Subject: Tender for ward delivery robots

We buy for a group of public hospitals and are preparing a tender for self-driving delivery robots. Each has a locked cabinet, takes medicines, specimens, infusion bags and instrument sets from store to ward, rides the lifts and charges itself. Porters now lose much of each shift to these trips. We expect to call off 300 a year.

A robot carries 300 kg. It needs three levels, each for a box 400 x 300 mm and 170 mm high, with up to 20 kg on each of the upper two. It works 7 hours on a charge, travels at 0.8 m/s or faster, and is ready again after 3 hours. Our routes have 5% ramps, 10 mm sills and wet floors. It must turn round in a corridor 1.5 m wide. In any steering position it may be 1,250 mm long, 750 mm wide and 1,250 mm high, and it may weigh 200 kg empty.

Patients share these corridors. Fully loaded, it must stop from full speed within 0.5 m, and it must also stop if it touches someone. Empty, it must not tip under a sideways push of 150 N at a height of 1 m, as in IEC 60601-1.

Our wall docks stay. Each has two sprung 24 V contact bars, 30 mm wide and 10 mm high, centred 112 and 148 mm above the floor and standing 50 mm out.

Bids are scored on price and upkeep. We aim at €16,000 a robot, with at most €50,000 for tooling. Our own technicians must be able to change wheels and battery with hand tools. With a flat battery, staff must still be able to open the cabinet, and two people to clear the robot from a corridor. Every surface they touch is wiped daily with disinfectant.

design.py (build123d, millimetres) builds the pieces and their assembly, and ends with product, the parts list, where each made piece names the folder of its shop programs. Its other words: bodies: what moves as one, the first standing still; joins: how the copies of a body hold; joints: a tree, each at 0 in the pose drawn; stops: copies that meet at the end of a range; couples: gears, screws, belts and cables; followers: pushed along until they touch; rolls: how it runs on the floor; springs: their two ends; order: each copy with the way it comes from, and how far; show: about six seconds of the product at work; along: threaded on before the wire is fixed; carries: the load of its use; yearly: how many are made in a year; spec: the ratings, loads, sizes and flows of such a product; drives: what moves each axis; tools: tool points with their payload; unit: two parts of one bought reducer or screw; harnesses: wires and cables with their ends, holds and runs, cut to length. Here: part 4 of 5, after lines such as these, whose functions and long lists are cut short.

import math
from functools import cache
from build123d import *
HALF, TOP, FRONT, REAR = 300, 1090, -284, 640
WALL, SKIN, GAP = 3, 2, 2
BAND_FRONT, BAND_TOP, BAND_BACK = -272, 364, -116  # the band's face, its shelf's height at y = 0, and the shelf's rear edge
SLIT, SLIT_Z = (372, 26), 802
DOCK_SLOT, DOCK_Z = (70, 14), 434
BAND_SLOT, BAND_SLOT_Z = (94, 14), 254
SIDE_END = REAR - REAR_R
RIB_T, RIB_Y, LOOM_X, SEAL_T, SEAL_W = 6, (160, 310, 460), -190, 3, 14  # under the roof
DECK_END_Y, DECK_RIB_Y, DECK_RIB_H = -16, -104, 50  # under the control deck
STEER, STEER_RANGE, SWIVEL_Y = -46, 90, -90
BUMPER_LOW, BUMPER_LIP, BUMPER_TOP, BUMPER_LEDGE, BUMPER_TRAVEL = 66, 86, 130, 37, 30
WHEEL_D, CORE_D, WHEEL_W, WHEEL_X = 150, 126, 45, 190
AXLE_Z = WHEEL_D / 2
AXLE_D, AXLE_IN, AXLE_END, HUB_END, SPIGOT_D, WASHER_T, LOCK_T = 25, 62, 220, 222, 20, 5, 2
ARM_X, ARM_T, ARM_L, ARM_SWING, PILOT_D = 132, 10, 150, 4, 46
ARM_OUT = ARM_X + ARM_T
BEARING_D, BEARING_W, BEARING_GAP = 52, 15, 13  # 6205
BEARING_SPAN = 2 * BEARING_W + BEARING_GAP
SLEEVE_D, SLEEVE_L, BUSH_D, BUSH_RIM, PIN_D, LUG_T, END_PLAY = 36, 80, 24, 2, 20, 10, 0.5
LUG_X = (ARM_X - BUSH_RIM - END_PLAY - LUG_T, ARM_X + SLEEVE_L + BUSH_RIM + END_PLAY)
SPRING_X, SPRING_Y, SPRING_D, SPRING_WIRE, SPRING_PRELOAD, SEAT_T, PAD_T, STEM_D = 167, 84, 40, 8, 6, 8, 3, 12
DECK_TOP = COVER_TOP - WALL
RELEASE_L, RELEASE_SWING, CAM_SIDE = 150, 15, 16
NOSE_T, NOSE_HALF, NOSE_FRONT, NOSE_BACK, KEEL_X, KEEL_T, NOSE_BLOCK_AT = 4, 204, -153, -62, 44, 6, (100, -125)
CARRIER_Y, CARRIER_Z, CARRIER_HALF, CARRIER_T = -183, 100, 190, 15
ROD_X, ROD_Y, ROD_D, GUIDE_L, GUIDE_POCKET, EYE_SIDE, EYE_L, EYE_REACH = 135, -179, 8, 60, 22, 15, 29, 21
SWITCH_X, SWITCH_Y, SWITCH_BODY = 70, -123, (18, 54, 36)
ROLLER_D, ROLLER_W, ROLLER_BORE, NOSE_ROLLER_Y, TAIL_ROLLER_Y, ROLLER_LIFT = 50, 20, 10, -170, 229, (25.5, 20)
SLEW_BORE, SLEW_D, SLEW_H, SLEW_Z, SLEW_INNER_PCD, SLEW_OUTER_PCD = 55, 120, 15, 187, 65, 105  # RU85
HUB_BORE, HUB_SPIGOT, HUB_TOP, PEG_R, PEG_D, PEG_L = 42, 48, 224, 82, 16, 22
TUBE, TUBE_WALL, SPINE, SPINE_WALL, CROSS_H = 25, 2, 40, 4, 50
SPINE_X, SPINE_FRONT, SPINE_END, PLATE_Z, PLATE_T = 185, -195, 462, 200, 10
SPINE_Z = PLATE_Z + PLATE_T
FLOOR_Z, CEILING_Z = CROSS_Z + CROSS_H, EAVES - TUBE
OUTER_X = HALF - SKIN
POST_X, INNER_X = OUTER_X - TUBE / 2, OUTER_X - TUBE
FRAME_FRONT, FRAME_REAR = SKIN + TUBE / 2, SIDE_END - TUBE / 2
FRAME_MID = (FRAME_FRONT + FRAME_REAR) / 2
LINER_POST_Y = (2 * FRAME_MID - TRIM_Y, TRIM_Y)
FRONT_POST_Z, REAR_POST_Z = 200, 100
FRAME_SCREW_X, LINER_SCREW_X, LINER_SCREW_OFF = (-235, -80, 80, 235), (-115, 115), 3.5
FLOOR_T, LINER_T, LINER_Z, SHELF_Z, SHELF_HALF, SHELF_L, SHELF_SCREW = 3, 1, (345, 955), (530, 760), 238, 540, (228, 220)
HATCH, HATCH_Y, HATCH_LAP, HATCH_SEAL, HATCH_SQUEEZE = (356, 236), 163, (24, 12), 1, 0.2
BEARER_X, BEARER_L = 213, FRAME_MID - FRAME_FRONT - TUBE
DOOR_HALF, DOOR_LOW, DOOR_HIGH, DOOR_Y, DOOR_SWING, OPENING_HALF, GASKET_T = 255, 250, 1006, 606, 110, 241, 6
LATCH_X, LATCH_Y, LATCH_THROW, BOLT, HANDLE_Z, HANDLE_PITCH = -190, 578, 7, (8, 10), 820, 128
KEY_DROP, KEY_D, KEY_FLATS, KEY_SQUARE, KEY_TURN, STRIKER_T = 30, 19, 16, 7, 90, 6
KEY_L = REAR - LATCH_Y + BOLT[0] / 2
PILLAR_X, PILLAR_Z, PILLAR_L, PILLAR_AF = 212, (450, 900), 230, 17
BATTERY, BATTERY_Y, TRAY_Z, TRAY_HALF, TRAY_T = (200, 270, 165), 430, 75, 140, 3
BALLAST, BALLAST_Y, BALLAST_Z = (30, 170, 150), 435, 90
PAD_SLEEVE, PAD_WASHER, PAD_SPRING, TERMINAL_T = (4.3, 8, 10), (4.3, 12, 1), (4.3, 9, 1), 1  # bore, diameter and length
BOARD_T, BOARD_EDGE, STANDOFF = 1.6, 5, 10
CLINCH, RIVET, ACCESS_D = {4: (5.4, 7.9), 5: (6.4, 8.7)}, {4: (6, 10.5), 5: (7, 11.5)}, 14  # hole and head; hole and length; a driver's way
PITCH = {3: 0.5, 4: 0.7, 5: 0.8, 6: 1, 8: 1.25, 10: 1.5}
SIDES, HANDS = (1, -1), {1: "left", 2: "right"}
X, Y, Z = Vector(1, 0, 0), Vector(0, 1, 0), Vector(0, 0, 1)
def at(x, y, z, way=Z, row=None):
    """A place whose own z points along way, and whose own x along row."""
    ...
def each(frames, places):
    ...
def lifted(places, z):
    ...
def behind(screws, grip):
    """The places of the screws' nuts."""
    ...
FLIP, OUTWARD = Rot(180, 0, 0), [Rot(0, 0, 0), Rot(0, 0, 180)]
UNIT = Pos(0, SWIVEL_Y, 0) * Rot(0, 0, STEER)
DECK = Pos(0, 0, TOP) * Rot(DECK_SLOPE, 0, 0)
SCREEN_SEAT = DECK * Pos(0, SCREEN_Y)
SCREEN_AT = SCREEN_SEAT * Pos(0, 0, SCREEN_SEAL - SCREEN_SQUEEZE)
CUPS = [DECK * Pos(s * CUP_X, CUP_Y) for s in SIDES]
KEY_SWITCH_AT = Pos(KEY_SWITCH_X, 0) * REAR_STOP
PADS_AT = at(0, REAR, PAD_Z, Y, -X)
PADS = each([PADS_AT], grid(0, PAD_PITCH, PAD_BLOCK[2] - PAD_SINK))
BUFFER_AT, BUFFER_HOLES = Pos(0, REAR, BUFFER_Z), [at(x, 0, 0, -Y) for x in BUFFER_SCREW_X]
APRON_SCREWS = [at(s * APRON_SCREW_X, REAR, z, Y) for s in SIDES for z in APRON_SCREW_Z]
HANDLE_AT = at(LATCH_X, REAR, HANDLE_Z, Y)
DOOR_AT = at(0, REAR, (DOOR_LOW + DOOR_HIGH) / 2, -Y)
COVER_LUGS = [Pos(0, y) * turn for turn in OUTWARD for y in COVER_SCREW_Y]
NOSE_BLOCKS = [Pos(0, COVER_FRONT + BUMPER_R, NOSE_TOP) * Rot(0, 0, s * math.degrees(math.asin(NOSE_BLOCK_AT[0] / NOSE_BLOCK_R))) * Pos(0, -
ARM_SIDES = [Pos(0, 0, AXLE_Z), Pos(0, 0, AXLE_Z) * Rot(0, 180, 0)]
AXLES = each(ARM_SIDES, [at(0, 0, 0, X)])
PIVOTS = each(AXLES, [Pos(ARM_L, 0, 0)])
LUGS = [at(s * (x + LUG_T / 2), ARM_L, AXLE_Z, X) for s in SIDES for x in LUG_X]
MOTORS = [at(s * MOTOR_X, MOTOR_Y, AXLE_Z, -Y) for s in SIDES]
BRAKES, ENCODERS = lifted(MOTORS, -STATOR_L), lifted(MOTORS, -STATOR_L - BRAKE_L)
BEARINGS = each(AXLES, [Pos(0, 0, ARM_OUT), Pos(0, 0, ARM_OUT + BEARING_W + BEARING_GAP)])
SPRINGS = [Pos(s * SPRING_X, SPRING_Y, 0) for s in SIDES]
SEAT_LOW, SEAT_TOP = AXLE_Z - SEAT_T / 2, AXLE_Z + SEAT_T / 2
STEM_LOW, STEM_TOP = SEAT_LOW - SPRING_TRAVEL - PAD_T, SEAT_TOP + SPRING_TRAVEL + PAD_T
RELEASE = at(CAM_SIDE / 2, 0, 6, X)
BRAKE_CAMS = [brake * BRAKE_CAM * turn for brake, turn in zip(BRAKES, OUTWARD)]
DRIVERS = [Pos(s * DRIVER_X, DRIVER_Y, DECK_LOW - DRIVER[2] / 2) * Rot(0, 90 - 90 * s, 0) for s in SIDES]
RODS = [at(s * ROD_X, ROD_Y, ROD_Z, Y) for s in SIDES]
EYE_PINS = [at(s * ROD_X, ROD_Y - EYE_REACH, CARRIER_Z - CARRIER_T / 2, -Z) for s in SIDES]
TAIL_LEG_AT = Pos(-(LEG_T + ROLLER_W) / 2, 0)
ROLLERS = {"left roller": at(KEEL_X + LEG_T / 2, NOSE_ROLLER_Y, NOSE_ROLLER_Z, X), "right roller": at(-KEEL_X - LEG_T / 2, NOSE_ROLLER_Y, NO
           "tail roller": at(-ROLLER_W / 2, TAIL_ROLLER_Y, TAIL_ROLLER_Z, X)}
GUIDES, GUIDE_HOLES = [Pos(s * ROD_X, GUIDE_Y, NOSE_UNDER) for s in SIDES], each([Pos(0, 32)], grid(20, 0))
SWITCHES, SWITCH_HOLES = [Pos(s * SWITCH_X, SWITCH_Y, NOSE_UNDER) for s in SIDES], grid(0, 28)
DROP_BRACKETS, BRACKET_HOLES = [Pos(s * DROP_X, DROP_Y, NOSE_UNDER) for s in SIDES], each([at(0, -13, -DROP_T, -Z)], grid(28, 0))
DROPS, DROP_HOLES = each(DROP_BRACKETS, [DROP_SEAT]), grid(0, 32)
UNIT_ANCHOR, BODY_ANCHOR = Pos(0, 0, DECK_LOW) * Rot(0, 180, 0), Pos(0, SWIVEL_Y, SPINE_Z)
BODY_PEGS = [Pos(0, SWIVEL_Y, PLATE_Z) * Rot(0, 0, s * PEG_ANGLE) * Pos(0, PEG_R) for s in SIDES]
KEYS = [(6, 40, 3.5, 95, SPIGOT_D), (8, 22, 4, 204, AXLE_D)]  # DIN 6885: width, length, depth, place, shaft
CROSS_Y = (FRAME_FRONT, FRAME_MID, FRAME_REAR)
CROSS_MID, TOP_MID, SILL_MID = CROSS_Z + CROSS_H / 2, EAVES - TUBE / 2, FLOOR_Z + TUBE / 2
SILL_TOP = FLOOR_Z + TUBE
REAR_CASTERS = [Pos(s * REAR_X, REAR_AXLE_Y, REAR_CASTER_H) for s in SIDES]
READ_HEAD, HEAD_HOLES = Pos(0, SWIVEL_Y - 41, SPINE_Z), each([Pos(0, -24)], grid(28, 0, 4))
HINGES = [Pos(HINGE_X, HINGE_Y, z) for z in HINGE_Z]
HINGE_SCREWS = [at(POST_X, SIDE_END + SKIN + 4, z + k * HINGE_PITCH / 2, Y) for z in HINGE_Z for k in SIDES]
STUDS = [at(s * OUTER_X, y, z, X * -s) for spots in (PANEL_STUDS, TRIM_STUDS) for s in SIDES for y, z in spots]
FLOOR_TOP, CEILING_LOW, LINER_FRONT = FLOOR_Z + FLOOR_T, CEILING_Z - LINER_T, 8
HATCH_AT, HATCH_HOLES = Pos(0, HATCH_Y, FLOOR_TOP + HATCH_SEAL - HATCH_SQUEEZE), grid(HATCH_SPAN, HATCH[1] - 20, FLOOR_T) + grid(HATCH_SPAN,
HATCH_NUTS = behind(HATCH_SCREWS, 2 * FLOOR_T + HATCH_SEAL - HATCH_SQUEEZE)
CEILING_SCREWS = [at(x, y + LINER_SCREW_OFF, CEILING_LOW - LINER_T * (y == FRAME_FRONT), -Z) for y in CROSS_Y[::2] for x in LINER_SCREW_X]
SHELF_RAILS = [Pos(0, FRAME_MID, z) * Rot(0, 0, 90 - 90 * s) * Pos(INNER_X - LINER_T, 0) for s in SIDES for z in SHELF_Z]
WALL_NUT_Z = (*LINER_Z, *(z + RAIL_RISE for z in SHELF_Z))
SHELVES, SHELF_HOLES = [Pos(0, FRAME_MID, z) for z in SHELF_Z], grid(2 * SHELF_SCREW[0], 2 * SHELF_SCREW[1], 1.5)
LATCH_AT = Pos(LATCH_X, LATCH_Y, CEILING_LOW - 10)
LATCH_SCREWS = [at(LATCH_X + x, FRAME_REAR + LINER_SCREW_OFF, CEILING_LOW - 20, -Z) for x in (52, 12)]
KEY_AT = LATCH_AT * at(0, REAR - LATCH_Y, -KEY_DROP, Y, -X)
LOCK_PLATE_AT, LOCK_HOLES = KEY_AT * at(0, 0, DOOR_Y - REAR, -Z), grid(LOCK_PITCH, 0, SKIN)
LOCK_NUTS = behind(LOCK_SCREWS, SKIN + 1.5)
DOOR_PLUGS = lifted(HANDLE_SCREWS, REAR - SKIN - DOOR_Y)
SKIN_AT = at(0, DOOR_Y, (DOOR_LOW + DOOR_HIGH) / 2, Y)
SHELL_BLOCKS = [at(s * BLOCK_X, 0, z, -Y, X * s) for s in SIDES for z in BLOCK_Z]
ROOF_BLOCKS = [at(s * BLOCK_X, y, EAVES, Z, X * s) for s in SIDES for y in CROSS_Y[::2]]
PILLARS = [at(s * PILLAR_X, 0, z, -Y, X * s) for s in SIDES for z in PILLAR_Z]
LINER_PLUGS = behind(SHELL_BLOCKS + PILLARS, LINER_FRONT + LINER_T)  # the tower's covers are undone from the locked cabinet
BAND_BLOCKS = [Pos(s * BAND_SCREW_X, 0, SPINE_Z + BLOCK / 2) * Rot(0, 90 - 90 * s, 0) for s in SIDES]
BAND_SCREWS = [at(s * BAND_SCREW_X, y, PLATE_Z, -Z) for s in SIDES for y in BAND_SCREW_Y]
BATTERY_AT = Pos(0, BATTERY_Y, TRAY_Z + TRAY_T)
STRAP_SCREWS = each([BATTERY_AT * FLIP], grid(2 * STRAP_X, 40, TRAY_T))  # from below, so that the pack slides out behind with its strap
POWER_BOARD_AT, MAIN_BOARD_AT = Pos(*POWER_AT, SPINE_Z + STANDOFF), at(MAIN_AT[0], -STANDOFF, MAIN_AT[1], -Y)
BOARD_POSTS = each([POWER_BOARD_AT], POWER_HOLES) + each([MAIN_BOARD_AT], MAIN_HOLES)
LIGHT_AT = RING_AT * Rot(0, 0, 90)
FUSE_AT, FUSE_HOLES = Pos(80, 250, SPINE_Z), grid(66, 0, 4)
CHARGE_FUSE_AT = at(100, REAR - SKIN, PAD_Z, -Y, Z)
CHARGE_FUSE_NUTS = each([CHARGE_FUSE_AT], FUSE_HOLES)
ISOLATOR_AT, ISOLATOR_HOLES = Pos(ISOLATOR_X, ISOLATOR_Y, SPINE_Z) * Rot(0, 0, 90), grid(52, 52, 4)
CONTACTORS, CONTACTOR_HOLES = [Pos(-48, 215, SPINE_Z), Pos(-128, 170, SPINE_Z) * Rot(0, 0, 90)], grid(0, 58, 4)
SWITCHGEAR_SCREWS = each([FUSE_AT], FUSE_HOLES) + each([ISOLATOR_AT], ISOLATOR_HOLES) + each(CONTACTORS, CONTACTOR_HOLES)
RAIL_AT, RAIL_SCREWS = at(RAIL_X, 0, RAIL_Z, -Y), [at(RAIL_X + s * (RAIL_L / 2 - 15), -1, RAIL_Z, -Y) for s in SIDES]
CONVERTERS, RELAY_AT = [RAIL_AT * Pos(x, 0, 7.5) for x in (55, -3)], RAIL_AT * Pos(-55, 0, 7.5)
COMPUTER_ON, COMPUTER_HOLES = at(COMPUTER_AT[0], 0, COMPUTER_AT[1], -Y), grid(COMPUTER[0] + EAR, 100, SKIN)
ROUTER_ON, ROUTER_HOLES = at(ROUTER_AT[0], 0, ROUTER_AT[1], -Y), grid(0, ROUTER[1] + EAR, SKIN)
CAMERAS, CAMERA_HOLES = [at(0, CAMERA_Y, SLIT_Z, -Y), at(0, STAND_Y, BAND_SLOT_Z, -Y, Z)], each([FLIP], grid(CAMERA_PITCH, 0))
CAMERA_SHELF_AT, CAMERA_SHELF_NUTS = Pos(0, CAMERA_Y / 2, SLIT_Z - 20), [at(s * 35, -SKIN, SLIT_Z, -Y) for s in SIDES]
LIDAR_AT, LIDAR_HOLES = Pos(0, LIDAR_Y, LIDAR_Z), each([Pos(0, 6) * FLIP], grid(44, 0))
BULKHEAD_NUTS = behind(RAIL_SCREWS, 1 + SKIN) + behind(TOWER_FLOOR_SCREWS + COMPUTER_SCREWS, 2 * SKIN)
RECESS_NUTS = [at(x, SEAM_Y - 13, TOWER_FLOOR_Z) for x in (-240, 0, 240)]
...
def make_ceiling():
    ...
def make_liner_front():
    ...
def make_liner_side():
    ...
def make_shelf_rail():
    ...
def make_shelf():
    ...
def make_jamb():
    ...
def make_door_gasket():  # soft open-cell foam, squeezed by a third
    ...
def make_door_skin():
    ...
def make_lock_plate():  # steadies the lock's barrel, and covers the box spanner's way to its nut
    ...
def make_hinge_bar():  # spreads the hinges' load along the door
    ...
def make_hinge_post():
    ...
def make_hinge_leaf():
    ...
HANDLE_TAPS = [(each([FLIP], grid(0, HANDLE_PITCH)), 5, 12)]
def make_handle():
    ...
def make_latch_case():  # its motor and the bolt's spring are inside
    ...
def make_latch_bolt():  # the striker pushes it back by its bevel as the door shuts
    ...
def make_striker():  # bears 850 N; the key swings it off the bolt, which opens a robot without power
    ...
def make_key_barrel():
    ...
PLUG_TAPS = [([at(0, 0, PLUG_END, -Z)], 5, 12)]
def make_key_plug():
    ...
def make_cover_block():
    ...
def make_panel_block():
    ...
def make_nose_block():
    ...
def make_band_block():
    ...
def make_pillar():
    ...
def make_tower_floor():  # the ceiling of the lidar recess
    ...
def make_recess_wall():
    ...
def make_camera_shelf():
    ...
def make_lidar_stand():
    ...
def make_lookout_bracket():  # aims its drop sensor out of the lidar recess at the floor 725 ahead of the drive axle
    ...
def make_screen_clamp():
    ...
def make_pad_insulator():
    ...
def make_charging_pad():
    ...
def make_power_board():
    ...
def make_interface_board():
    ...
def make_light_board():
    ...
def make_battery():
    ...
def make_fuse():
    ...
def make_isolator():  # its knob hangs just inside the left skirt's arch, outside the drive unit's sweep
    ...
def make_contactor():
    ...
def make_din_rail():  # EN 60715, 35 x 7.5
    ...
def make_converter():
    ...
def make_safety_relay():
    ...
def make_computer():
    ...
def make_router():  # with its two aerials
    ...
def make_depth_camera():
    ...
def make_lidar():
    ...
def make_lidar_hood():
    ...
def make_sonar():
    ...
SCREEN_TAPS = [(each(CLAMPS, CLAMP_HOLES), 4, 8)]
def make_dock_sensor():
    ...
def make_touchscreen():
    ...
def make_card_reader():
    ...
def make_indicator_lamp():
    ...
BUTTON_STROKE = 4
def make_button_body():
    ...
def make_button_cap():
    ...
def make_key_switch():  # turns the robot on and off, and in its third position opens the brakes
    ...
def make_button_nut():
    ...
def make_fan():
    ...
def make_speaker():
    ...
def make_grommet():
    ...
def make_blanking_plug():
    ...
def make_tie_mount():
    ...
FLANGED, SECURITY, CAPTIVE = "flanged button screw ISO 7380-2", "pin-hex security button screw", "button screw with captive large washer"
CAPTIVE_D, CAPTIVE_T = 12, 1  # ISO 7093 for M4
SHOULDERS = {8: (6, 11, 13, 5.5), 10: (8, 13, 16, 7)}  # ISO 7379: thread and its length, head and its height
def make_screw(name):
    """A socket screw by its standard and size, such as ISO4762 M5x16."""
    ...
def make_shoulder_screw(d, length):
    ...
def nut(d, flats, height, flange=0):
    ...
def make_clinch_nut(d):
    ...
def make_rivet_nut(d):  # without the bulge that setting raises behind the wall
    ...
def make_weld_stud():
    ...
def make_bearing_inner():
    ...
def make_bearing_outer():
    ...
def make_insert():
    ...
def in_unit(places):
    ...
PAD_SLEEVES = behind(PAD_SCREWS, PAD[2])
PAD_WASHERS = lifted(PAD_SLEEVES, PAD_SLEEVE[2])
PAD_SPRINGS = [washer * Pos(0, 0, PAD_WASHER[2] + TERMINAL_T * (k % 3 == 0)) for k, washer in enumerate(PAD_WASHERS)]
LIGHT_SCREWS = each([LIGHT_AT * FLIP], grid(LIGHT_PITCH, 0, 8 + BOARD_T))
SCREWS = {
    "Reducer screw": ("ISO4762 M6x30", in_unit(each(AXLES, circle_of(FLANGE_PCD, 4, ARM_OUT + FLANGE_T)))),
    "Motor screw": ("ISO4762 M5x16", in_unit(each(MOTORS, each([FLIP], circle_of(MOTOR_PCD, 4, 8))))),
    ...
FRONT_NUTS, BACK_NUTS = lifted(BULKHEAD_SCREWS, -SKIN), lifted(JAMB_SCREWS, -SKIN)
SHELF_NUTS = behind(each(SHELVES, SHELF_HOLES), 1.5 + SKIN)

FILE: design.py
# Nuts and plugs in thin walls, by the copy that carries them
FITTED = {
    "Rivet nut M5": {"Cross member-1": FRONT_NUTS[:8:2], "Top rail-1": FRONT_NUTS[1:8:2], "Front post-1": FRONT_NUTS[8:10], "Front post-2": FRONT_NUTS[10:],
                     "Rear post-1": BACK_NUTS[:4] + lifted(HINGE_SCREWS, -SKIN - 4), "Rear post-2": BACK_NUTS[4:8], "Cross member-3": BACK_NUTS[8:]},
    "Rivet nut M4": {**{f"Cross member-{k}": [at(x, y + LINER_SCREW_OFF, FLOOR_Z) for x in LINER_SCREW_X] for k, y in enumerate(CROSS_Y, 1)},
                     **{f"Top rail-{k}": [at(s.position.X, s.position.Y, CEILING_Z, -Z) for s in screws] for k, screws in enumerate((CEILING_SCREWS[:2], CEILING_SCREWS[2:] + LATCH_SCREWS), 1)},
                     **{f"Liner post-{k}": [at(s * INNER_X, y, z, X * -s) for z in WALL_NUT_Z] for k, (y, s) in enumerate(((y, s) for y in LINER_POST_Y for s in SIDES), 1)}},
    "Clinch nut M5": {"Camera shelf-1": CAMERA_SHELF_NUTS, "Tower floor-1": RECESS_NUTS, "Cargo floor-1": HATCH_NUTS,
                      "Battery tray-1": behind(APRON_SCREWS, SKIN + TRAY_T), "Battery strap-1": behind(STRAP_SCREWS, TRAY_T + SKIN)},
    "Clinch nut M4": {"Bulkhead-1": BULKHEAD_NUTS, "Power tray-1": behind(SWITCHGEAR_SCREWS, 4 + SKIN), "Door skin-1": LOCK_NUTS,
                      **{f"Shelf rail-{k}": SHELF_NUTS[2 * n:2 * n + 2] for n, k in enumerate((3, 1, 4, 2))}},
    "Blanking plug": {"Liner front-1": LINER_PLUGS, "Door skin-1": DOOR_PLUGS},
}
PLACES = {
    "Spine": [Pos(s * SPINE_X, 0, SPINE_Z + SPINE / 2) for s in SIDES],
    "Cross member": [Pos(0, y, CROSS_MID) for y in CROSS_Y],
    "Top rail": [Pos(0, y, TOP_MID) for y in CROSS_Y[::2]],
    "Side rail": [Pos(s * POST_X, FRAME_MID, z) * turn for z in (SILL_MID, TOP_MID) for s, turn in zip(SIDES, OUTWARD)],
    "Front post": [Pos(s * POST_X, FRAME_FRONT, FRONT_POST_Z) * turn for s, turn in zip(SIDES, OUTWARD)],
    "Rear post": [Pos(s * POST_X, FRAME_REAR, REAR_POST_Z) * turn for s, turn in zip(SIDES, OUTWARD)],
    "Floor bearer": [at(s * BEARER_X, y + TUBE / 2, FLOOR_Z - TUBE / 2, Y) for y in CROSS_Y[:2] for s in SIDES],
    "Liner post": [Pos(s * POST_X, y, SILL_TOP) * turn for y in LINER_POST_Y for s, turn in zip(SIDES, OUTWARD)],
    "Caster pad": REAR_CASTERS,
    "Ballast bar": [Pos(s * (TRAY_HALF - TRAY_T - BALLAST[0] / 2), BALLAST_Y, BALLAST_Z) for s in SIDES],
    "Rear fork": REAR_CASTERS,
    "Rear wheel": each(REAR_CASTERS, [REAR_AXLE]),
    "Pivot lug": in_unit(LUGS),
    "Keel": in_unit([Pos(s * KEEL_X, 0) for s in SIDES]),
    "Nose leg": in_unit([Pos(s * KEEL_X, 0) for s in SIDES]),
    "Anti-tip roller": in_unit(ROLLERS.values()),
    "Roller pin": in_unit(ROLLERS.values()),
    "Cover lug": in_unit(COVER_LUGS),
    "Nose block": in_unit(NOSE_BLOCKS),
    "Swing arm": in_unit(lifted(AXLES, ARM_X)),
    "Pivot sleeve": in_unit(lifted(PIVOTS, ARM_X)),
    "Spring seat": in_unit(each(ARM_SIDES, [Pos(SPRING_X, SPRING_Y)])),
    "Pivot bush": in_unit(each(PIVOTS, [Pos(0, 0, ARM_X), at(0, 0, ARM_X + SLEEVE_L, -Z)])),
    "Pivot pin": in_unit(lifted(PIVOTS, LUG_X[0])),
    "Bearing housing": in_unit(lifted(AXLES, ARM_OUT)),
    "Bearing inner ring": in_unit(BEARINGS),
    "Bearing outer ring": in_unit(BEARINGS),
    "Inner spacer": in_unit(lifted(AXLES, ARM_OUT + BEARING_W)),
    "Outer spacer": in_unit(lifted(AXLES, ARM_OUT + BEARING_W)),
    "Axle": in_unit(lifted(AXLES, ARM_OUT)),
    **{name: in_unit(each(AXLES, [at(shaft / 2 - depth, 0, place, X, Z)])) for name, (_, _, depth, place, shaft) in zip(("Reducer key", "Wheel key"), KEYS)},
    "Wheel core": in_unit(lifted(AXLES, WHEEL_X)),
    "Tyre": in_unit(lifted(AXLES, WHEEL_X)),
    "Wheel washer": in_unit(lifted(AXLES, HUB_END)),
    "Lock washer": in_unit(lifted(AXLES, HUB_END + WASHER_T)),
    "Reducer case": in_unit(lifted(AXLES, ARM_X)),
    "Reducer output": in_unit(lifted(AXLES, ARM_X)),
    "Reducer input": in_unit(MOTORS),
    "Motor stator": in_unit(MOTORS),
    "Motor rotor": in_unit(MOTORS),
    "Motor brake": in_unit(BRAKES),
    "Motor encoder": in_unit(ENCODERS),
    "Servo driver": in_unit(DRIVERS),
    "Spring guide": in_unit(lifted(SPRINGS, STEM_LOW)),
    "Arm buffer": in_unit(lifted(SPRINGS, STEM_TOP - PAD_T) + lifted(SPRINGS, STEM_LOW)),
    "Arm spring": in_unit(lifted(SPRINGS, SEAT_TOP)),
    "Stem washer": in_unit(lifted(SPRINGS, STEM_LOW - 1.6)),
    "Brake cam": in_unit(BRAKE_CAMS),
    "Release handle": in_unit(each(BRAKE_CAMS, [RELEASE])),
    "Bumper guide": in_unit(GUIDES),
    "Bumper rod": in_unit(RODS),
    "Rod eye": in_unit(RODS),
    "Eye pin": in_unit(EYE_PINS),
    "Bumper spring": in_unit(RODS),
    "Bumper switch": in_unit(SWITCHES),

    "Switch plunger": in_unit([at(s * SWITCH_X, CARRIER_Y, CARRIER_Z, Y) for s in SIDES]),
    "Drop sensor": in_unit(DROPS) + LOOKOUTS,
    "Lookout bracket": LOOKOUT_BRACKETS,
    "Drop bracket": in_unit(DROP_BRACKETS),
    "Dock sensor": [DOCK_AT, REAR_DOCK_AT],
    "Roof rib": [Pos(0, y) for y in RIB_Y],
    "Stop peg": each(BODY_PEGS, [FLIP]) + in_unit([Pos(0, PEG_R, DECK_TOP)]),
    "Contactor": CONTACTORS,
    "Standoff": lifted(BOARD_POSTS, -STANDOFF - SKIN),
    "Depth camera": CAMERAS,
    "Sonar": SONARS,
    "Grommet": GROMMETS,
    "Tie mount": list(MOUNTS.values()),
    "Band block": BAND_BLOCKS,
    "Cover block": SHELL_BLOCKS + ROOF_BLOCKS,
    "Panel block": lifted(PILLARS, PILLAR_L),
    "Insert": each(SHELL_BLOCKS + ROOF_BLOCKS + lifted(PILLARS, PILLAR_L), [FLIP]) + lifted(BAND_SCREWS, -PLATE_T) + in_unit(each(NOSE_BLOCKS, [FLIP])),
    "Pillar": PILLARS,
    "Light spacer": lifted(LIGHT_SCREWS, -6 - BOARD_T),
    "Screen clamp": each([SCREEN_AT], CLAMPS),
    "Stop switch": STOPS,
    "Stop mushroom": STOPS,
    "Button nut": lifted([START_AT, *STOPS, KEY_SWITCH_AT], -WALL - 4),
    "Side panel": [Pos(s * (HALF - SKIN / 2), 0) for s in SIDES],
    "Weld stud": STUDS,
    "Flange nut": lifted(STUDS, TUBE_WALL),
    "Indicator lens": [Pos(s * (OUTER_X + WALL / 2), 0) for s in SIDES],
    "Indicator lamp": INDICATORS,
    "Liner side": [Pos(s * (INNER_X - LINER_T / 2), 0) for s in SIDES],
    "Shelf rail": SHELF_RAILS,
    "Shelf": SHELVES,
    "Hinge post": HINGES,
    "Hinge leaf": HINGES,
    "Charging pad": PADS,
    "Fuse nut": CHARGE_FUSE_NUTS,
    "Pad sleeve": PAD_SLEEVES,
    "Pad washer": PAD_WASHERS,
    "Conical washer": PAD_SPRINGS,
    "Pad nut": lifted(PAD_SPRINGS, PAD_SPRING[2]),
    **{name: sum(carriers.values(), []) for name, carriers in FITTED.items()},
    **{name: places for name, (_, places) in SCREWS.items()},
}


def copies(name, piece=None):
    return [place * (piece or make_screw(SCREWS[name][0])) for place in PLACES[name]]


if __name__ == "__main__":
    assembly = Compound(children=[
        Pos() * make_tower_shell(),  # Tower shell-1
        DECK * Pos(0, DECK_RIB_Y) * make_deck_rib(),  # Deck rib-1
        DECK * Pos(0, DECK_END_Y) * make_deck_end(),  # Deck end-1
        Pos() * make_front_panel(),  # Front panel-1
        Pos() * make_sensor_band(),  # Sensor band-1
        Pos() * make_roof(),  # Roof-1
        Pos(0, GAP) * make_roof_end(),  # Roof end-1
        Pos(0, GAP) * make_roof_seal(),  # Roof seal-1
        Pos() * make_panel_land(),  # Panel land-1
        Pos(0, FRONT + WALL, SLIT_Z) * make_slit_window(),  # Slit window-1
        Pos(0, FRONT + WALL, DOCK_Z) * make_dock_window(),  # Dock window-1
        Pos(0, BAND_FRONT + WALL, BAND_SLOT_Z) * make_band_window(),  # Band window-1
        LIGHT_AT * make_light_ring(),  # Light ring-1
        LIGHT_AT * Pos(0, 0, -2) * make_ring_centre(),  # Ring centre-1
        LIGHT_AT * Pos(0, 0, -8 - BOARD_T) * make_light_board(),  # Light board-1
        SCREEN_AT * make_touchscreen(),  # Touchscreen-1
        SCREEN_SEAT * make_screen_gasket(),  # Screen gasket-1
        CUPS[1] * make_button_cup(),  # Stop cup-1
        CUPS[0] * make_button_cup(),  # Start cup-1
        START_AT * make_button_body(),  # Start switch-1
        START_AT * make_button_cap(),  # Start cap-1
        KEY_SWITCH_AT * make_key_switch(),  # Key switch-1
        READER_AT * make_card_reader(),  # Card reader-1
        Pos() * make_left_corner_trim(),  # Left corner trim-1
        Pos() * make_right_corner_trim(),  # Right corner trim-1
        Pos() * make_apron(),  # Apron-1
        BUFFER_AT * make_rear_buffer(),  # Rear buffer-1
        PADS_AT * make_pad_insulator(),  # Pad insulator-1
        DOOR_AT * make_door(),  # Door-1
        SKIN_AT * make_door_skin(),  # Door skin-1
        LOCK_PLATE_AT * make_lock_plate(),  # Lock plate-1
        HANDLE_AT * make_handle(),  # Handle-1
        KEY_AT * Pos(0, 0, -KEY_L) * make_striker(),  # Striker-1
        KEY_AT * make_key_barrel(),  # Key barrel-1
        KEY_AT * make_key_plug(),  # Key plug-1
        KEY_AT * Pos(0, 0, -SKIN - 4) * nut(KEY_D, 22, 4),  # Key nut-1
        LATCH_AT * make_latch_case(),  # Latch case-1
        LATCH_AT * make_latch_bolt(),  # Latch bolt-1
        Pos(0, SIDE_END) * make_jamb(),  # Jamb-1
        Pos(0, SIDE_END + SKIN) * make_door_gasket(),  # Door gasket-1
        DOOR_AT * make_hinge_bar(),  # Hinge bar-1
        Pos() * make_cargo_floor(),  # Cargo floor-1
        HATCH_AT * make_floor_hatch(),  # Floor hatch-1
        Pos(0, HATCH_Y, FLOOR_TOP) * make_hatch_gasket(),  # Hatch gasket-1
        CHARGE_FUSE_AT * make_fuse(),  # Charge fuse-1
        Pos() * make_ceiling(),  # Ceiling-1
        Pos() * make_liner_front(),  # Liner front-1
        Pos() * make_bulkhead(),  # Bulkhead-1
        Pos() * make_tower_floor(),  # Tower floor-1
        Pos() * make_recess_wall(),  # Recess wall-1
        CAMERA_SHELF_AT * make_camera_shelf(),  # Camera shelf-1
        Pos() * make_lidar_stand(),  # Lidar stand-1
        LIDAR_AT * make_lidar(),  # Lidar-1
        LIDAR_AT * Pos(0, 0, 40) * make_lidar_hood(),  # Lidar hood-1
        FAN_AT * make_fan(),  # Fan-1
        SPEAKER_AT * make_speaker(),  # Speaker-1
        COMPUTER_ON * make_computer(),  # Computer-1
        ROUTER_ON * make_router(),  # Router-1
        RAIL_AT * make_din_rail(),  # DIN rail-1
        CONVERTERS[0] * make_converter(),  # Computer converter-1
        CONVERTERS[1] * make_converter(),  # Sensor converter-1
        RELAY_AT * make_safety_relay(),  # Safety relay-1
        MAIN_BOARD_AT * make_interface_board(),  # Interface board-1
        Pos() * make_power_tray(),  # Power tray-1
        POWER_BOARD_AT * make_power_board(),  # Power board-1
        FUSE_AT * make_fuse(),  # Main fuse-1
        ISOLATOR_AT * make_isolator(),  # Isolator-1
        Pos() * make_battery_tray(),  # Battery tray-1
        BATTERY_AT * make_battery(),  # Battery-1
        BATTERY_AT * make_battery_strap(),  # Battery strap-1
        Pos() * make_swivel_plate(),  # Swivel plate-1
        Pos(0, SWIVEL_Y, SLEW_Z) * make_swivel_outer_ring(),  # Swivel outer ring-1
        UNIT * Pos(0, 0, SLEW_Z) * make_swivel_inner_ring(),  # Swivel inner ring-1
        UNIT * Pos(0, 0, DECK_TOP) * make_swivel_hub(),  # Swivel hub-1
        CODE_RING_AT * make_code_ring(),  # Code ring-1
        READ_HEAD * make_read_head(),  # Read head-1
        BODY_ANCHOR * make_upper_anchor(),  # Upper anchor-1
        UNIT * UNIT_ANCHOR * make_lower_anchor(),  # Lower anchor-1
        UNIT * Pos(0, 0, DECK_TOP) * make_unit_deck(),  # Unit deck-1
        UNIT * make_nose_plate(),  # Nose plate-1
        UNIT * TAIL_LEG_AT * make_tail_leg(),  # Tail leg-1
        UNIT * make_nose_cover(),  # Nose cover-1
        UNIT * make_drive_cover(),  # Drive cover-1
        UNIT * make_bumper(),  # Bumper-1
        UNIT * make_bumper_carrier(),  # Bumper carrier-1
        *copies("Spine", make_spine()),  # Spine
        *copies("Cross member", make_cross_member()),  # Cross member
        *copies("Top rail", make_top_rail()),  # Top rail
        *copies("Side rail", make_side_rail()),  # Side rail
        *copies("Front post", make_front_post()),  # Front post
        *copies("Rear post", make_rear_post()),  # Rear post
        *copies("Floor bearer", make_floor_bearer()),  # Floor bearer
        *copies("Ballast bar", make_ballast_bar()),  # Ballast bar
        *copies("Liner post", make_liner_post()),  # Liner post
        *copies("Caster pad", make_caster_pad()),  # Caster pad
        *copies("Rear fork", make_rear_fork()),  # Rear fork
        *copies("Rear wheel", make_rear_wheel()),  # Rear wheel
        *copies("Pivot lug", make_pivot_lug()),  # Pivot lug
        *copies("Keel", make_keel()),  # Keel
        *copies("Nose leg", make_nose_leg()),  # Nose leg
        *copies("Anti-tip roller", make_anti_tip_roller()),  # Anti-tip roller
        *copies("Roller pin", make_shoulder_screw(ROLLER_BORE, ROLLER_W)),  # Roller pin
        *copies("Cover lug", make_cover_lug()),  # Cover lug
        *copies("Nose block", make_nose_block()),  # Nose block
        *copies("Swing arm", make_swing_arm()),  # Swing arm
        *copies("Pivot sleeve", make_pivot_sleeve()),  # Pivot sleeve
        *copies("Spring seat", make_spring_seat()),  # Spring seat
        *copies("Pivot bush", make_pivot_bush()),  # Pivot bush
        *copies("Pivot pin", make_pivot_pin()),  # Pivot pin
        *copies("Bearing housing", make_bearing_housing()),  # Bearing housing
        *copies("Bearing inner ring", make_bearing_inner()),  # Bearing inner ring
        *copies("Bearing outer ring", make_bearing_outer()),  # Bearing outer ring
        *copies("Inner spacer", make_inner_spacer()),  # Inner spacer
        *copies("Outer spacer", make_outer_spacer()),  # Outer spacer
        *copies("Axle", make_axle()),  # Axle
        *copies("Reducer key", make_key(*KEYS[0][:2])),  # Reducer key
        *copies("Wheel key", make_key(*KEYS[1][:2])),  # Wheel key
        *copies("Wheel core", make_wheel_core()),  # Wheel core
        *copies("Tyre", make_tyre()),  # Tyre
        *copies("Wheel washer", make_wheel_washer()),  # Wheel washer
        *copies("Lock washer", ring(10.7, 16.6, LOCK_T)),  # Lock washer
        *copies("Reducer case", make_reducer_case()),  # Reducer case
        *copies("Reducer output", make_reducer_output()),  # Reducer output
        *copies("Reducer input", make_reducer_input()),  # Reducer input
        *copies("Motor stator", make_motor_stator()),  # Motor stator
        *copies("Motor rotor", make_motor_rotor()),  # Motor rotor
        *copies("Motor brake", make_motor_brake()),  # Motor brake
        *copies("Motor encoder", make_motor_encoder()),  # Motor encoder
        *copies("Servo driver", make_servo_driver()),  # Servo driver
        *copies("Spring guide", make_spring_guide()),  # Spring guide
        *copies("Arm buffer", make_arm_buffer()),  # Arm buffer
        *copies("Arm spring", make_arm_spring()),  # Arm spring
        *copies("Stem washer", ring(6.4, 18, 1.6)),  # Stem washer
        *copies("Brake cam", make_brake_cam()),  # Brake cam
        *copies("Release handle", make_release_handle()),  # Release handle
        *copies("Bumper guide", make_bumper_guide()),  # Bumper guide
        *copies("Bumper rod", make_bumper_rod()),  # Bumper rod
        *copies("Rod eye", make_rod_eye()),  # Rod eye
        *copies("Eye pin", make_shoulder_screw(ROD_D, EYE_SIDE + 1)),  # Eye pin
        *copies("Bumper spring", make_bumper_spring()),  # Bumper spring
        *copies("Bumper switch", make_bumper_switch()),  # Bumper switch
        *copies("Switch plunger", make_switch_plunger()),  # Switch plunger
        *copies("Drop sensor", make_drop_sensor()),  # Drop sensor
        *copies("Drop bracket", make_drop_bracket()),  # Drop bracket
        *copies("Lookout bracket", make_lookout_bracket()),  # Lookout bracket
        *copies("Dock sensor", make_dock_sensor()),  # Dock sensor
        *copies("Roof rib", make_roof_rib()),  # Roof rib
        *copies("Stop peg", make_stop_peg()),  # Stop peg
        *copies("Contactor", make_contactor()),  # Contactor
        *copies("Standoff", ring(3, 4.2, STANDOFF + SKIN)),  # Standoff
        *copies("Depth camera", make_depth_camera()),  # Depth camera
        *copies("Sonar", make_sonar()),  # Sonar
        *copies("Grommet", make_grommet()),  # Grommet
        *copies("Tie mount", make_tie_mount()),  # Tie mount
        *copies("Band block", make_band_block()),  # Band block
        *copies("Cover block", make_cover_block()),  # Cover block
        *copies("Panel block", make_panel_block()),  # Panel block
        *copies("Insert", make_insert()),  # Insert
        *copies("Pillar", make_pillar()),  # Pillar
        *copies("Light spacer", ring(3.2, 7, 6)),  # Light spacer
        *copies("Screen clamp", make_screen_clamp()),  # Screen clamp
        *copies("Stop switch", make_button_body()),  # Stop switch
        *copies("Stop mushroom", make_button_cap()),  # Stop mushroom
        *copies("Button nut", make_button_nut()),  # Button nut
        *copies("Side panel", make_side_panel()),  # Side panel
        *copies("Weld stud", make_weld_stud()),  # Weld stud
        *copies("Flange nut", nut(5, 8, 5, 11.8)),  # Flange nut
        *copies("Indicator lens", make_indicator_lens()),  # Indicator lens
        *copies("Indicator lamp", make_indicator_lamp()),  # Indicator lamp
        *copies("Liner side", make_liner_side()),  # Liner side
        *copies("Shelf rail", make_shelf_rail()),  # Shelf rail
        *copies("Shelf", make_shelf()),  # Shelf
        *copies("Hinge post", make_hinge_post()),  # Hinge post
        *copies("Hinge leaf", make_hinge_leaf()),  # Hinge leaf
        *copies("Charging pad", make_charging_pad()),  # Charging pad
        *copies("Fuse nut", nut(4, 7, 3.2)),  # Fuse nut
        *copies("Pad sleeve", ring(*PAD_SLEEVE)),  # Pad sleeve
        *copies("Pad washer", ring(*PAD_WASHER)),  # Pad washer
        *copies("Conical washer", ring(*PAD_SPRING)),  # Conical washer
        *copies("Pad nut", nut(4, 7, 3.2)),  # Pad nut
        *copies("Rivet nut M5", make_rivet_nut(5)),  # Rivet nut M5
        *copies("Rivet nut M4", make_rivet_nut(4)),  # Rivet nut M4
        *copies("Clinch nut M5", make_clinch_nut(5)),  # Clinch nut M5
        *copies("Clinch nut M4", make_clinch_nut(4)),  # Clinch nut M4
        *copies("Blanking plug", make_blanking_plug()),  # Blanking plug
        *copies("Reducer screw"),  # Reducer screw
        *copies("Motor screw"),  # Motor screw
        *copies("Wheel screw"),  # Wheel screw
        *copies("Pin screw"),  # Pin screw
        *copies("Deck screw"),  # Deck screw
        *copies("Stem screw"),  # Stem screw
        *copies("Driver screw"),  # Driver screw
        *copies("Nose screw"),  # Nose screw
        *copies("Drop bracket screw"),  # Drop bracket screw
        *copies("Guide screw"),  # Guide screw
        *copies("Switch screw"),  # Switch screw
        *copies("Sensor screw"),  # Sensor screw
        *copies("Anchor screw"),  # Anchor screw
        *copies("Cover screw"),  # Cover screw
        *copies("Hub screw"),  # Hub screw
        *copies("Code ring screw"),  # Code ring screw
        *copies("Swivel screw"),  # Swivel screw
        *copies("Peg screw"),  # Peg screw
        *copies("Rear caster screw"),  # Rear caster screw
        *copies("Strap screw"),  # Strap screw
        *copies("Tray screw"),  # Tray screw
        *copies("Switchgear screw"),  # Switchgear screw
        *copies("Board screw"),  # Board screw
        *copies("Bulkhead screw"),  # Bulkhead screw
        *copies("Computer screw"),  # Computer screw
        *copies("Bracket screw"),  # Bracket screw
        *copies("Camera shelf screw"),  # Camera shelf screw
        *copies("Camera screw"),  # Camera screw
        *copies("Lidar screw"),  # Lidar screw
        *copies("Stand screw"),  # Stand screw
        *copies("Recess screw"),  # Recess screw
        *copies("Vent screw"),  # Vent screw
        *copies("Band screw"),  # Band screw
        *copies("Clamp screw"),  # Clamp screw
        *copies("Light screw"),  # Light screw
        *copies("Shell screw"),  # Shell screw
        *copies("Pillar stud"),  # Pillar stud
        *copies("Pillar screw"),  # Pillar screw
        *copies("Roof screw"),  # Roof screw
        *copies("Floor screw"),  # Floor screw
        *copies("Hatch screw"),  # Hatch screw
        *copies("Ceiling screw"),  # Ceiling screw
        *copies("Wall screw"),  # Wall screw
        *copies("Shelf screw"),  # Shelf screw
        *copies("Jamb screw"),  # Jamb screw
        *copies("Hinge screw"),  # Hinge screw
        *copies("Leaf screw"),  # Leaf screw
        *copies("Handle screw"),  # Handle screw
        *copies("Latch screw"),  # Latch screw
        *copies("Striker screw"),  # Striker screw
        *copies("Lock screw"),  # Lock screw
        *copies("Buffer screw"),  # Buffer screw
        *copies("Apron screw"),  # Apron screw
        *copies("Insulator screw"),  # Insulator screw
        *copies("Fuse screw"),  # Fuse screw
        *copies("Pad screw"),  # Pad screw
    ])


# ---- Pieces
WHITE, GREY, NAVY, TEAL = "#f2f1ec plastic", "#929693 paint", "#0c1c2c paint", "#62e3d2 plastic"
FRAME_PAINT, STEEL, ALLOY, STAINLESS = "dark grey paint", "mild steel S235", "aluminium 5052-H32", "stainless steel 304"


def made(material, finish, *names):
    return {name: {"folder": name.lower().replace(" ", "_"), "material": material, "finish": finish} for name in names}


def bought(name, finish, grams, taps=(), **more):
    threads = [{"male": False, "d": d, "pitch": PITCH[d], "from": list(place.position), "to": list((place * Pos(0, 0, -depth)).position)} for places, d, depth in taps for place in places]
    return {"bought": name, "finish": finish, "grams": grams, **({"threads": threads} if threads else {}), **more}


def thread(male, d, pitch, z0, z1):
    return [{"male": male, "d": d, "pitch": pitch, "from": [0, 0, z0], "to": [0, 0, z1]}]


def shoulder_screw(d, length, grams):
    size, depth = SHOULDERS[d][:2]
    return bought(f"shoulder screw ISO 7379 {d} x {length}, M{size}", "blackened steel", grams, threads=thread(True, size, PITCH[size], 0, -depth))


MOTOR = "brushless servo motor 24 V 400 W 3000 rpm 1.27 N m, 60 mm flange, with 1.5 N m spring brake, latching hand release and 2500-line safety encoder"
REDUCER = "right-angle planetary reducer 25:1, 60 N m, 20 mm hollow shaft, lip seals"
SLEW = "crossed roller ring bearing RU85 UU, 55 x 120 x 15"
REAR_CASTER = "rigid caster 200 x 40, polyurethane, 250 kg"
LIDAR = "safety laser scanner 270 deg, 24 V 4 W, two safe outputs, two fields chosen by an opposed input pair, Ethernet"
STOP = "emergency stop button 22 mm, two NC contacts, 24 V 2 A, latching, IP67 with its panel seal"
START = "push button 22 mm, 24 V 1 A, green 12 V lamp, IP67 with its panel seal"
SWITCH = "plunger limit switch, two NC contacts, 24 V 2 A, opens at 2 mm, 32 mm travel"
LATCH = "electric slam latch 12 V 6 W: a one-way gear motor draws the bolt with 70 N, a spring returns it; with door contact"
KEY_LOCK = "cam lock 19 x 62, quarter turn, key comes out only when locked"

PIECES = {
    **made("ABS", WHITE, "Tower shell", "Front panel", "Sensor band", "Drive cover", "Nose cover", "Bumper", "Cover block", "Panel block", "Band block", "Nose block", "Panel land", "Roof rib", "Roof end",
           "Deck rib", "Deck end"),
    **made("ABS", "#929693 plastic", "Roof"),
    **made("acrylic", "#0b0b0d plastic", "Slit window", "Dock window", "Band window"),
    **made("acrylic", TEAL, "Light ring"),
    **made("acrylic", "#3f9494 plastic", "Indicator lens"),
    **made("acrylic", WHITE, "Ring centre"),
    "Stop cup": {"folder": "button_cup", "material": "ABS", "finish": "#26201e plastic"},
    "Start cup": {"folder": "button_cup", "material": "ABS", "finish": "#8fd8bc plastic"},
    **made(ALLOY, GREY, "Side panel", "Apron", "Door", "Door skin", "Jamb"),
    **made(ALLOY, NAVY, "Left corner trim", "Right corner trim"),
    **made(ALLOY, "#f2f1ec paint", "Tower floor", "Recess wall"),
    **made(ALLOY, "aluminium", "Bumper carrier", "Camera shelf", "Screen clamp", "Upper anchor", "Lower anchor"),
    **made(STAINLESS, "stainless steel", "Cargo floor", "Floor hatch", "Ceiling", "Liner front", "Liner side", "Shelf rail", "Shelf", "Striker", "Lock plate"),
    **made("galvanised steel DX51D", "zinc steel", "Bulkhead", "Power tray", "Lidar stand", "Drop bracket", "Lookout bracket"),
    **made(STEEL, "zinc steel", "Battery strap", "Wheel washer"),
    **made(STEEL, FRAME_PAINT, "Spine", "Cross member", "Top rail", "Side rail", "Front post", "Rear post", "Liner post", "Floor bearer", "Swivel plate", "Caster pad", "Battery tray", "Ballast bar",
           "Pivot lug", "Cover lug", "Keel", "Nose plate", "Nose leg", "Tail leg", "Swing arm", "Pivot sleeve", "Spring seat"),
    **made("structural steel S355", FRAME_PAINT, "Unit deck"),
    **made("steel C45", "steel", "Axle", "Pivot pin"),
    **made("free-cutting steel 11SMnPb30", "zinc steel", "Spring guide", "Stop peg"),
    **made(STEEL, "steel", "Inner spacer", "Outer spacer"),
    **made("aluminium 6061-T6", "aluminium", "Bearing housing", "Wheel core", "Swivel hub", "Pillar", "Hinge bar"),
    **made("phosphor bronze", "bronze", "Pivot bush"),
    **made("brass C360", "brass", "Rod eye"),
    **made("spring steel", "blackened steel", "Arm spring", "Bumper spring"),
    **made("rubber NBR", "grey rubber", "Tyre"),
    **made("rubber EPDM", "black rubber", "Arm buffer", "Hatch gasket"),
    **made("foam", "dark grey rubber", "Door gasket", "Screen gasket"),
    **made("foam", "light grey rubber", "Roof seal"),
    **made("acetal (POM)", "black plastic", "Bumper guide"),
    **made("phenolic laminate", "black plastic", "Pad insulator"),
    **made("copper", "nickel", "Charging pad"),
    **made("FR4", "green plastic", "Power board", "Interface board", "Light board"),
    "Motor stator": bought(MOTOR, "black paint", 950),
    "Motor rotor": bought(MOTOR, "steel", 450),
    "Motor brake": bought(MOTOR, "zinc steel", 420),
    "Brake cam": bought(MOTOR, "zinc steel", 25, CAM_TAPS),
    "Release handle": bought("gear lever handle 8 x 150, M6, with ball knob", "#c0281e plastic", 60, material=STEEL, threads=thread(True, 6, 1, 0, -10)),
    "Motor encoder": bought(MOTOR, "black plastic", 90),
    "Reducer case": bought(REDUCER, "aluminium", 1500, REDUCER_TAPS),
    "Reducer output": bought(REDUCER, "steel", 550),
    "Reducer input": bought(REDUCER, "steel", 350),
    "Servo driver": bought("brushless servo driver 24 V, 25 A rated, 40 A peak, CAN, quick-stop input, encoder pass-through, brake output with its own supply pin and a two-pole release input", "#2a4f86 paint", 220, DRIVER_TAPS),
    "Bearing inner ring": {"bought": "BEARING 6205"},
    "Bearing outer ring": {"bought": "BEARING 6205"},
    "Swivel inner ring": bought(SLEW, "steel", 380, SLEW_TAPS),
    "Swivel outer ring": bought(SLEW, "steel", 620),
    "Code ring": bought("magnetic code ring 55 x 80", "blackened steel", 90, CODE_TAPS),
    "Read head": bought("absolute magnetic encoder read head 5 V", "black plastic", 12),
    "Rear fork": bought(REAR_CASTER, "zinc steel", 850),
    "Rear wheel": bought(REAR_CASTER, "grey plastic", 1200),
    "Bumper rod": shoulder_screw(ROD_D, GUIDE_L + BUMPER_TRAVEL, 43),
    "Eye pin": shoulder_screw(ROD_D, EYE_SIDE + 1, 14),
    "Roller pin": shoulder_screw(ROLLER_BORE, ROLLER_W, 27),
    "Anti-tip roller": bought("polyamide wheel 50 x 20, 10 mm plain bore, 150 kg", "grey plastic", 36),
    "Rear buffer": bought("pressure-sensitive safety edge ISO 13856-2, 56 x 50 x 540, EPDM on an aluminium rail, 8k2, trips at 4 mm, 25 mm more to 250 N", "black rubber", 620, BUFFER_TAPS),
    "Bumper switch": bought(SWITCH, "#c8a020 plastic", 55, SWITCH_TAPS),
    "Switch plunger": bought(SWITCH, "steel", 14),
    "Drop sensor": bought("time-of-flight drop sensor 24 V 0.5 W, 1.5 m, output live only while it sees the floor", "black plastic", 10),
    "Battery": bought("LiFePO4 battery pack 24 V 50 Ah with BMS protection, thermistor, charge counter on CAN, remote on/off input, 1 A reserve output and switched charge port", "#24406e plastic", 13500),
    "Main fuse": bought("MIDI fuse 50 A 32 V in a stud holder", "black plastic", 50),
    "Charge fuse": bought("MIDI fuse 23 A 32 V in a stud holder", "black plastic", 50),
    "Isolator": bought("battery isolator switch 48 V 100 A", "#c0281e plastic", 170),
    "Contactor": bought("sealed DC contactor 80 A with NC mirror contact, coil 24 V 2 W", "black plastic", 160),
    "DIN rail": bought("top-hat rail EN 60715 35 x 7.5 x 170", "zinc steel", 60),
    "Computer converter": bought("rail DC/DC converter 24 V to 24 V 60 W", "light grey plastic", 220),
    "Sensor converter": bought("rail DC/DC converter 24 V to 12 V 30 W, current-limited to 2.5 A", "light grey plastic", 180),
    "Safety relay": bought("configurable safety relay 24 V 6 W with speed and direction monitor for two encoders, 16 safe inputs, one for an 8k2 edge, six safe outputs of 2 A, CAN", "#e6c619 plastic", 300),
    "Computer": bought("fanless computer with vision accelerator, 24 V 35 W, wall flanges", "dark grey paint", 1700),
    "Router": bought("dual-band Wi-Fi router with door radio, 12 V 5 W", "black plastic", 180),
    "Depth camera": bought("stereo depth camera, USB 5 V 2 W", "aluminium", 75, [(CAMERA_HOLES, 3, 7)]),
    "Lidar": bought(LIDAR, "black plastic", 220, [(LIDAR_HOLES, 4, 8)]),
    "Lidar hood": bought(LIDAR, "#c4203c plastic", 40),
    "Sonar": bought("twin ultrasonic range sensor 5 V", "black plastic", 14),
    "Dock sensor": bought("infrared docking sensor 5 V", "black plastic", 35, [(DOCK_HOLES, 4, 8)]),
    "Touchscreen": bought("touchscreen 11 inch, USB-C 5 V 6 W", "#10181c plastic", 620, SCREEN_TAPS),
    "Card reader": bought("RFID card reader, USB 5 V", "black plastic", 40),
    "Stop switch": bought(STOP, "black plastic", 25, threads=thread(True, 22, 1, -1, -16)),
    "Stop mushroom": bought(STOP, "#5a2a26 plastic", 10),
    "Start switch": bought(START, "black plastic", 25, threads=thread(True, 22, 1, -1, -16)),
    "Start cap": bought(START, "#2fb98a plastic", 10),
    "Key switch": bought("key switch 22 mm, push-off-on, two NO contacts each way, 24 V 2 A, stays where turned", "chrome", 45, threads=thread(True, 22, 1, -1, -16)),
    "Button nut": bought("panel nut M22 x 1", "nickel", 6, threads=thread(False, 22, 1, 0, 4)),
    "Indicator lamp": bought("LED lamp module 12 V 0.7 W", "white plastic", 4),
    "Fan": bought("fan 60 x 25, 12 V 1.5 W", "black plastic", 55, [(VENT_HOLES, 4, 8)]),
    "Speaker": bought("boxed loudspeaker 8 ohm 3 W", "black plastic", 80, [(VENT_HOLES, 4, 8)]),
    "Latch case": bought(LATCH, "zinc steel", 230),
    "Latch bolt": bought(LATCH, "steel", 13),

    "Key barrel": bought(KEY_LOCK, "chrome", 65, threads=thread(True, KEY_D, 1, -1, -20)),
    "Key plug": bought(KEY_LOCK, "nickel", 55, PLUG_TAPS),
    "Key nut": bought("cam lock nut M19 x 1", "zinc steel", 5, threads=thread(False, KEY_D, 1, 0, 4)),
    "Handle": bought("bow handle 128 mm", "aluminium", 70, HANDLE_TAPS),
    "Hinge post": bought("lift-off hinge, cranked pin half", "stainless steel", 130, material=STAINLESS),
    "Hinge leaf": bought("lift-off hinge, bushed socket half", "stainless steel", 50, material=STAINLESS),
    "Reducer key": bought("parallel key DIN 6885 A 6 x 6 x 40", "steel", 11),
    "Wheel key": bought("parallel key DIN 6885 A 8 x 7 x 22", "steel", 9),
    "Lock washer": bought("wedge-locking washer pair DIN 25201 M10", "zinc steel", 2),
    "Stem washer": bought("large washer ISO 7093 6", "zinc steel", 3),
    "Weld stud": bought("weld stud ISO 13918 M5 x 10, AlMg3", "aluminium", 0.6, material=ALLOY, threads=thread(True, 5, 0.8, 1, 10)),
    "Flange nut": bought("flange nut DIN 6923 M5", "zinc steel", 2, threads=thread(False, 5, 0.8, 0, 5)),
    **{f"Rivet nut M{d}": bought(f"knurled steel rivet nut M{d}, flush head", "zinc steel", 1.5, threads=thread(False, d, PITCH[d], -d, -length)) for d, (_, length) in RIVET.items()},
    "Light spacer": bought("nylon spacer 3.2 x 7 x 6", "white plastic", 0.2),
    "Grommet": bought("open grommet 46 x 40", "black rubber", 5, material="rubber"),
    "Blanking plug": bought("ribbed blanking plug 14", "light grey rubber", 0.6, material="rubber"),
    "Tie mount": bought("self-adhesive cable tie mount 18 x 18", "white plastic", 0.7),
    "Pad sleeve": bought("nickel-plated brass spacer 4.3 x 8 x 10", "nickel", 3, material="brass C360"),
    "Pad washer": bought("large washer ISO 7093 4, nickel-plated brass", "nickel", 0.8, material="brass C260"),
    "Conical washer": bought("conical washer DIN 6796 4", "zinc steel", 0.4),
    "Pad nut": {"bought": "ISO4032 M4"},
    "Fuse nut": {"bought": "ISO4032 M4"},
    **{f"Clinch nut M{d}": {"bought": f"CLINCH M{d}"} for d in CLINCH},
    "Standoff": {"bought": "STANDOFF M3x12"},
    "Insert": {"bought": "INSERT M5x10"},
    **{name: {"bought": size} for name, (size, _) in SCREWS.items()},  # each goes in with threadlocker, which is not listed
    **{name: bought(size, "stainless steel", 3, threads=thread(True, d, PITCH[d], -CAPTIVE_T * size.startswith(CAPTIVE), -length))
       for name, (size, _) in SCREWS.items() if size.startswith((FLANGED, SECURITY, CAPTIVE)) for d, length in [map(int, size.split(" M")[1].split("x"))]},
}


def of(name, *numbers):
    """Copies of a piece: those numbered, or all."""
    return [f"{name}-{k}" for k in numbers or range(1, len(PLACES.get(name, [0])) + 1)]


def span(name, first, last):
    return of(name, *range(first, last + 1))


def every(*names):
    return [copy for name in names for copy in of(name)]


def half_of(k, *names):
    """The left (1) or right (2) share of each piece's copies."""
    return [copy for name in names for n in [len(PLACES[name]) // 2] for copy in span(name, (k - 1) * n + 1, k * n)]


def mounts_on(*carriers):
    return [f"Tie mount-{list(MOUNTS).index(name) + 1}" for carrier in carriers for name in MOUNTS_ON[carrier]]


def fitted_in(*carriers, only=""):
    return [f"{name}-{k}" for name, table in FITTED.items() if only in name
            for k, carrier in enumerate((carrier for carrier, places in table.items() for _ in places), 1) if carrier in carriers]


def joined(how, firsts, seconds):
    """Joins pair by pair; the shorter list is shared out evenly."""
    n = max(len(firsts), len(seconds))
    return [[firsts[k * len(firsts) // n], seconds[k * len(seconds) // n], how] for k in range(n)]


def spot(place):
    return [round(v, 3) for v in place.position]


def way(place, direction=Z):
    return [round(v, 6) for v in (place * Pos(direction)).position - place.position]


# ---- Bodies, joins and joints
BODIES = {
    "frame": of("Spine"),
    "drive unit": every("Unit deck", "Pivot lug", "Keel", "Nose plate", "Cover lug", "Pivot pin", "Pin screw", "Spring guide", "Arm buffer", "Arm spring", "Stem washer",
                        "Stem screw", "Deck screw", "Servo driver", "Driver screw", "Drop bracket", "Drop bracket screw", "Bumper guide", "Guide screw", "Bumper spring", "Bumper switch",
                        "Switch screw", "Lower anchor", "Drive cover", "Cover screw", "Swivel hub", "Hub screw", "Swivel inner ring", "Code ring",
                        "Code ring screw", "Nose cover", "Nose block", "Nose screw", "Nose leg", "Tail leg", "Roller pin")
    + mounts_on("Nose plate-1") + of("Drop sensor", 1, 2) + span("Sensor screw", 1, 4) + of("Anchor screw", 1, 2) + of("Stop peg", 3) + of("Peg screw", 3) + of("Insert", 17, 18),
    "bumper": every("Bumper", "Bumper carrier", "Bumper rod", "Rod eye", "Eye pin"),
    **{name: of("Anti-tip roller", k) for k, name in enumerate(ROLLERS, 1)},
    "door": every("Door", "Door skin", "Handle", "Handle screw", "Key barrel", "Key nut", "Lock plate", "Lock screw", "Hinge leaf", "Leaf screw", "Hinge bar") + fitted_in("Door skin-1"),
    "latch bolt": of("Latch bolt"),
    "key": every("Key plug", "Striker", "Striker screw"),
    "deck mushroom": of("Stop mushroom", 1),
    "rear mushroom": of("Stop mushroom", 2),
    "start cap": of("Start cap"),
}


def joint(name, kind, on, moves, place, direction=Z, **more):
    return {"name": name, "type": kind, "on": on, "moves": moves, "at": spot(place), "axis": way(place, direction), **more}


JOINTS = [
    joint("swivel", "hinge", "frame", "drive unit", Pos(0, SWIVEL_Y, SLEW_Z + SLEW_H / 2), range=[-STEER_RANGE - STEER, STEER_RANGE - STEER]),  # turned and held by the two wheels
    joint("bumper", "slide", "drive unit", "bumper", UNIT * RODS[0], range=[0, BUMPER_TRAVEL]),  # it also rocks by 6 degrees on its eyes
    *[joint(name, "hinge", "drive unit", name, UNIT * place * Pos(0, 0, ROLLER_W / 2)) for name, place in ROLLERS.items()],
    joint("latch", "slide", "frame", "latch bolt", LATCH_AT, X, range=[0, LATCH_THROW]),
    joint("door", "hinge", "frame", "door", HINGES[0], -Z, range=[0, DOOR_SWING], after={"latch": LATCH_THROW}, holds_by="hand"),
    joint("key", "hinge", "door", "key", KEY_AT, -Z, range=[0, KEY_TURN], holds_by=["Key plug-1", "Key barrel-1"]),
    joint("deck stop", "slide", "frame", "deck mushroom", STOPS[0], -Z, range=[0, BUTTON_STROKE]),
    joint("rear stop", "slide", "frame", "rear mushroom", STOPS[1], -Z, range=[0, BUTTON_STROKE]),
    joint("start", "slide", "frame", "start cap", START_AT, -Z, range=[0, BUTTON_STROKE]),
]
for (k, hand), s in zip(HANDS.items(), SIDES):
    BODIES |= {
        f"{hand} arm": half_of(k, "Swing arm", "Pivot sleeve", "Spring seat", "Pivot bush", "Bearing housing", "Bearing outer ring", "Outer spacer", "Reducer case", "Reducer screw",
                               "Motor stator", "Motor brake", "Motor encoder", "Motor screw"),
        f"{hand} wheel": half_of(k, "Axle", "Wheel core", "Tyre", "Wheel key", "Reducer key", "Wheel washer", "Lock washer", "Wheel screw", "Bearing inner ring", "Inner spacer", "Reducer output"),
        f"{hand} rotor": half_of(k, "Motor rotor", "Reducer input"),
        f"{hand} plunger": of("Switch plunger", k),
        f"{hand} rear wheel": of("Rear wheel", k),
        f"{hand} release": half_of(k, "Brake cam", "Release handle"),
    }
    JOINTS += [
        joint(f"{hand} arm", "hinge", "drive unit", f"{hand} arm", UNIT * Pos(s * (ARM_X + SLEEVE_L / 2), ARM_L, AXLE_Z), -X, range=[-ARM_SWING, ARM_SWING]),
        joint(f"{hand} wheel", "hinge", f"{hand} arm", f"{hand} wheel", UNIT * Pos(s * (ARM_OUT + BEARING_SPAN / 2), 0, AXLE_Z), X),
        joint(f"{hand} rotor", "hinge", f"{hand} arm", f"{hand} rotor", UNIT * MOTORS[k - 1]),
        joint(f"{hand} plunger", "slide", "drive unit", f"{hand} plunger", PLACES["Switch plunger"][k - 1], range=[0, BUMPER_TRAVEL + 2]),
        joint(f"{hand} rear wheel", "hinge", "frame", f"{hand} rear wheel", REAR_CASTERS[k - 1] * REAR_AXLE),
        joint(f"{hand} release", "hinge", f"{hand} arm", f"{hand} release", UNIT * BRAKE_CAMS[k - 1], Z * s, range=[0, RELEASE_SWING], holds_by=[f"Brake cam-{k}", f"Motor brake-{k}"]),
    ]
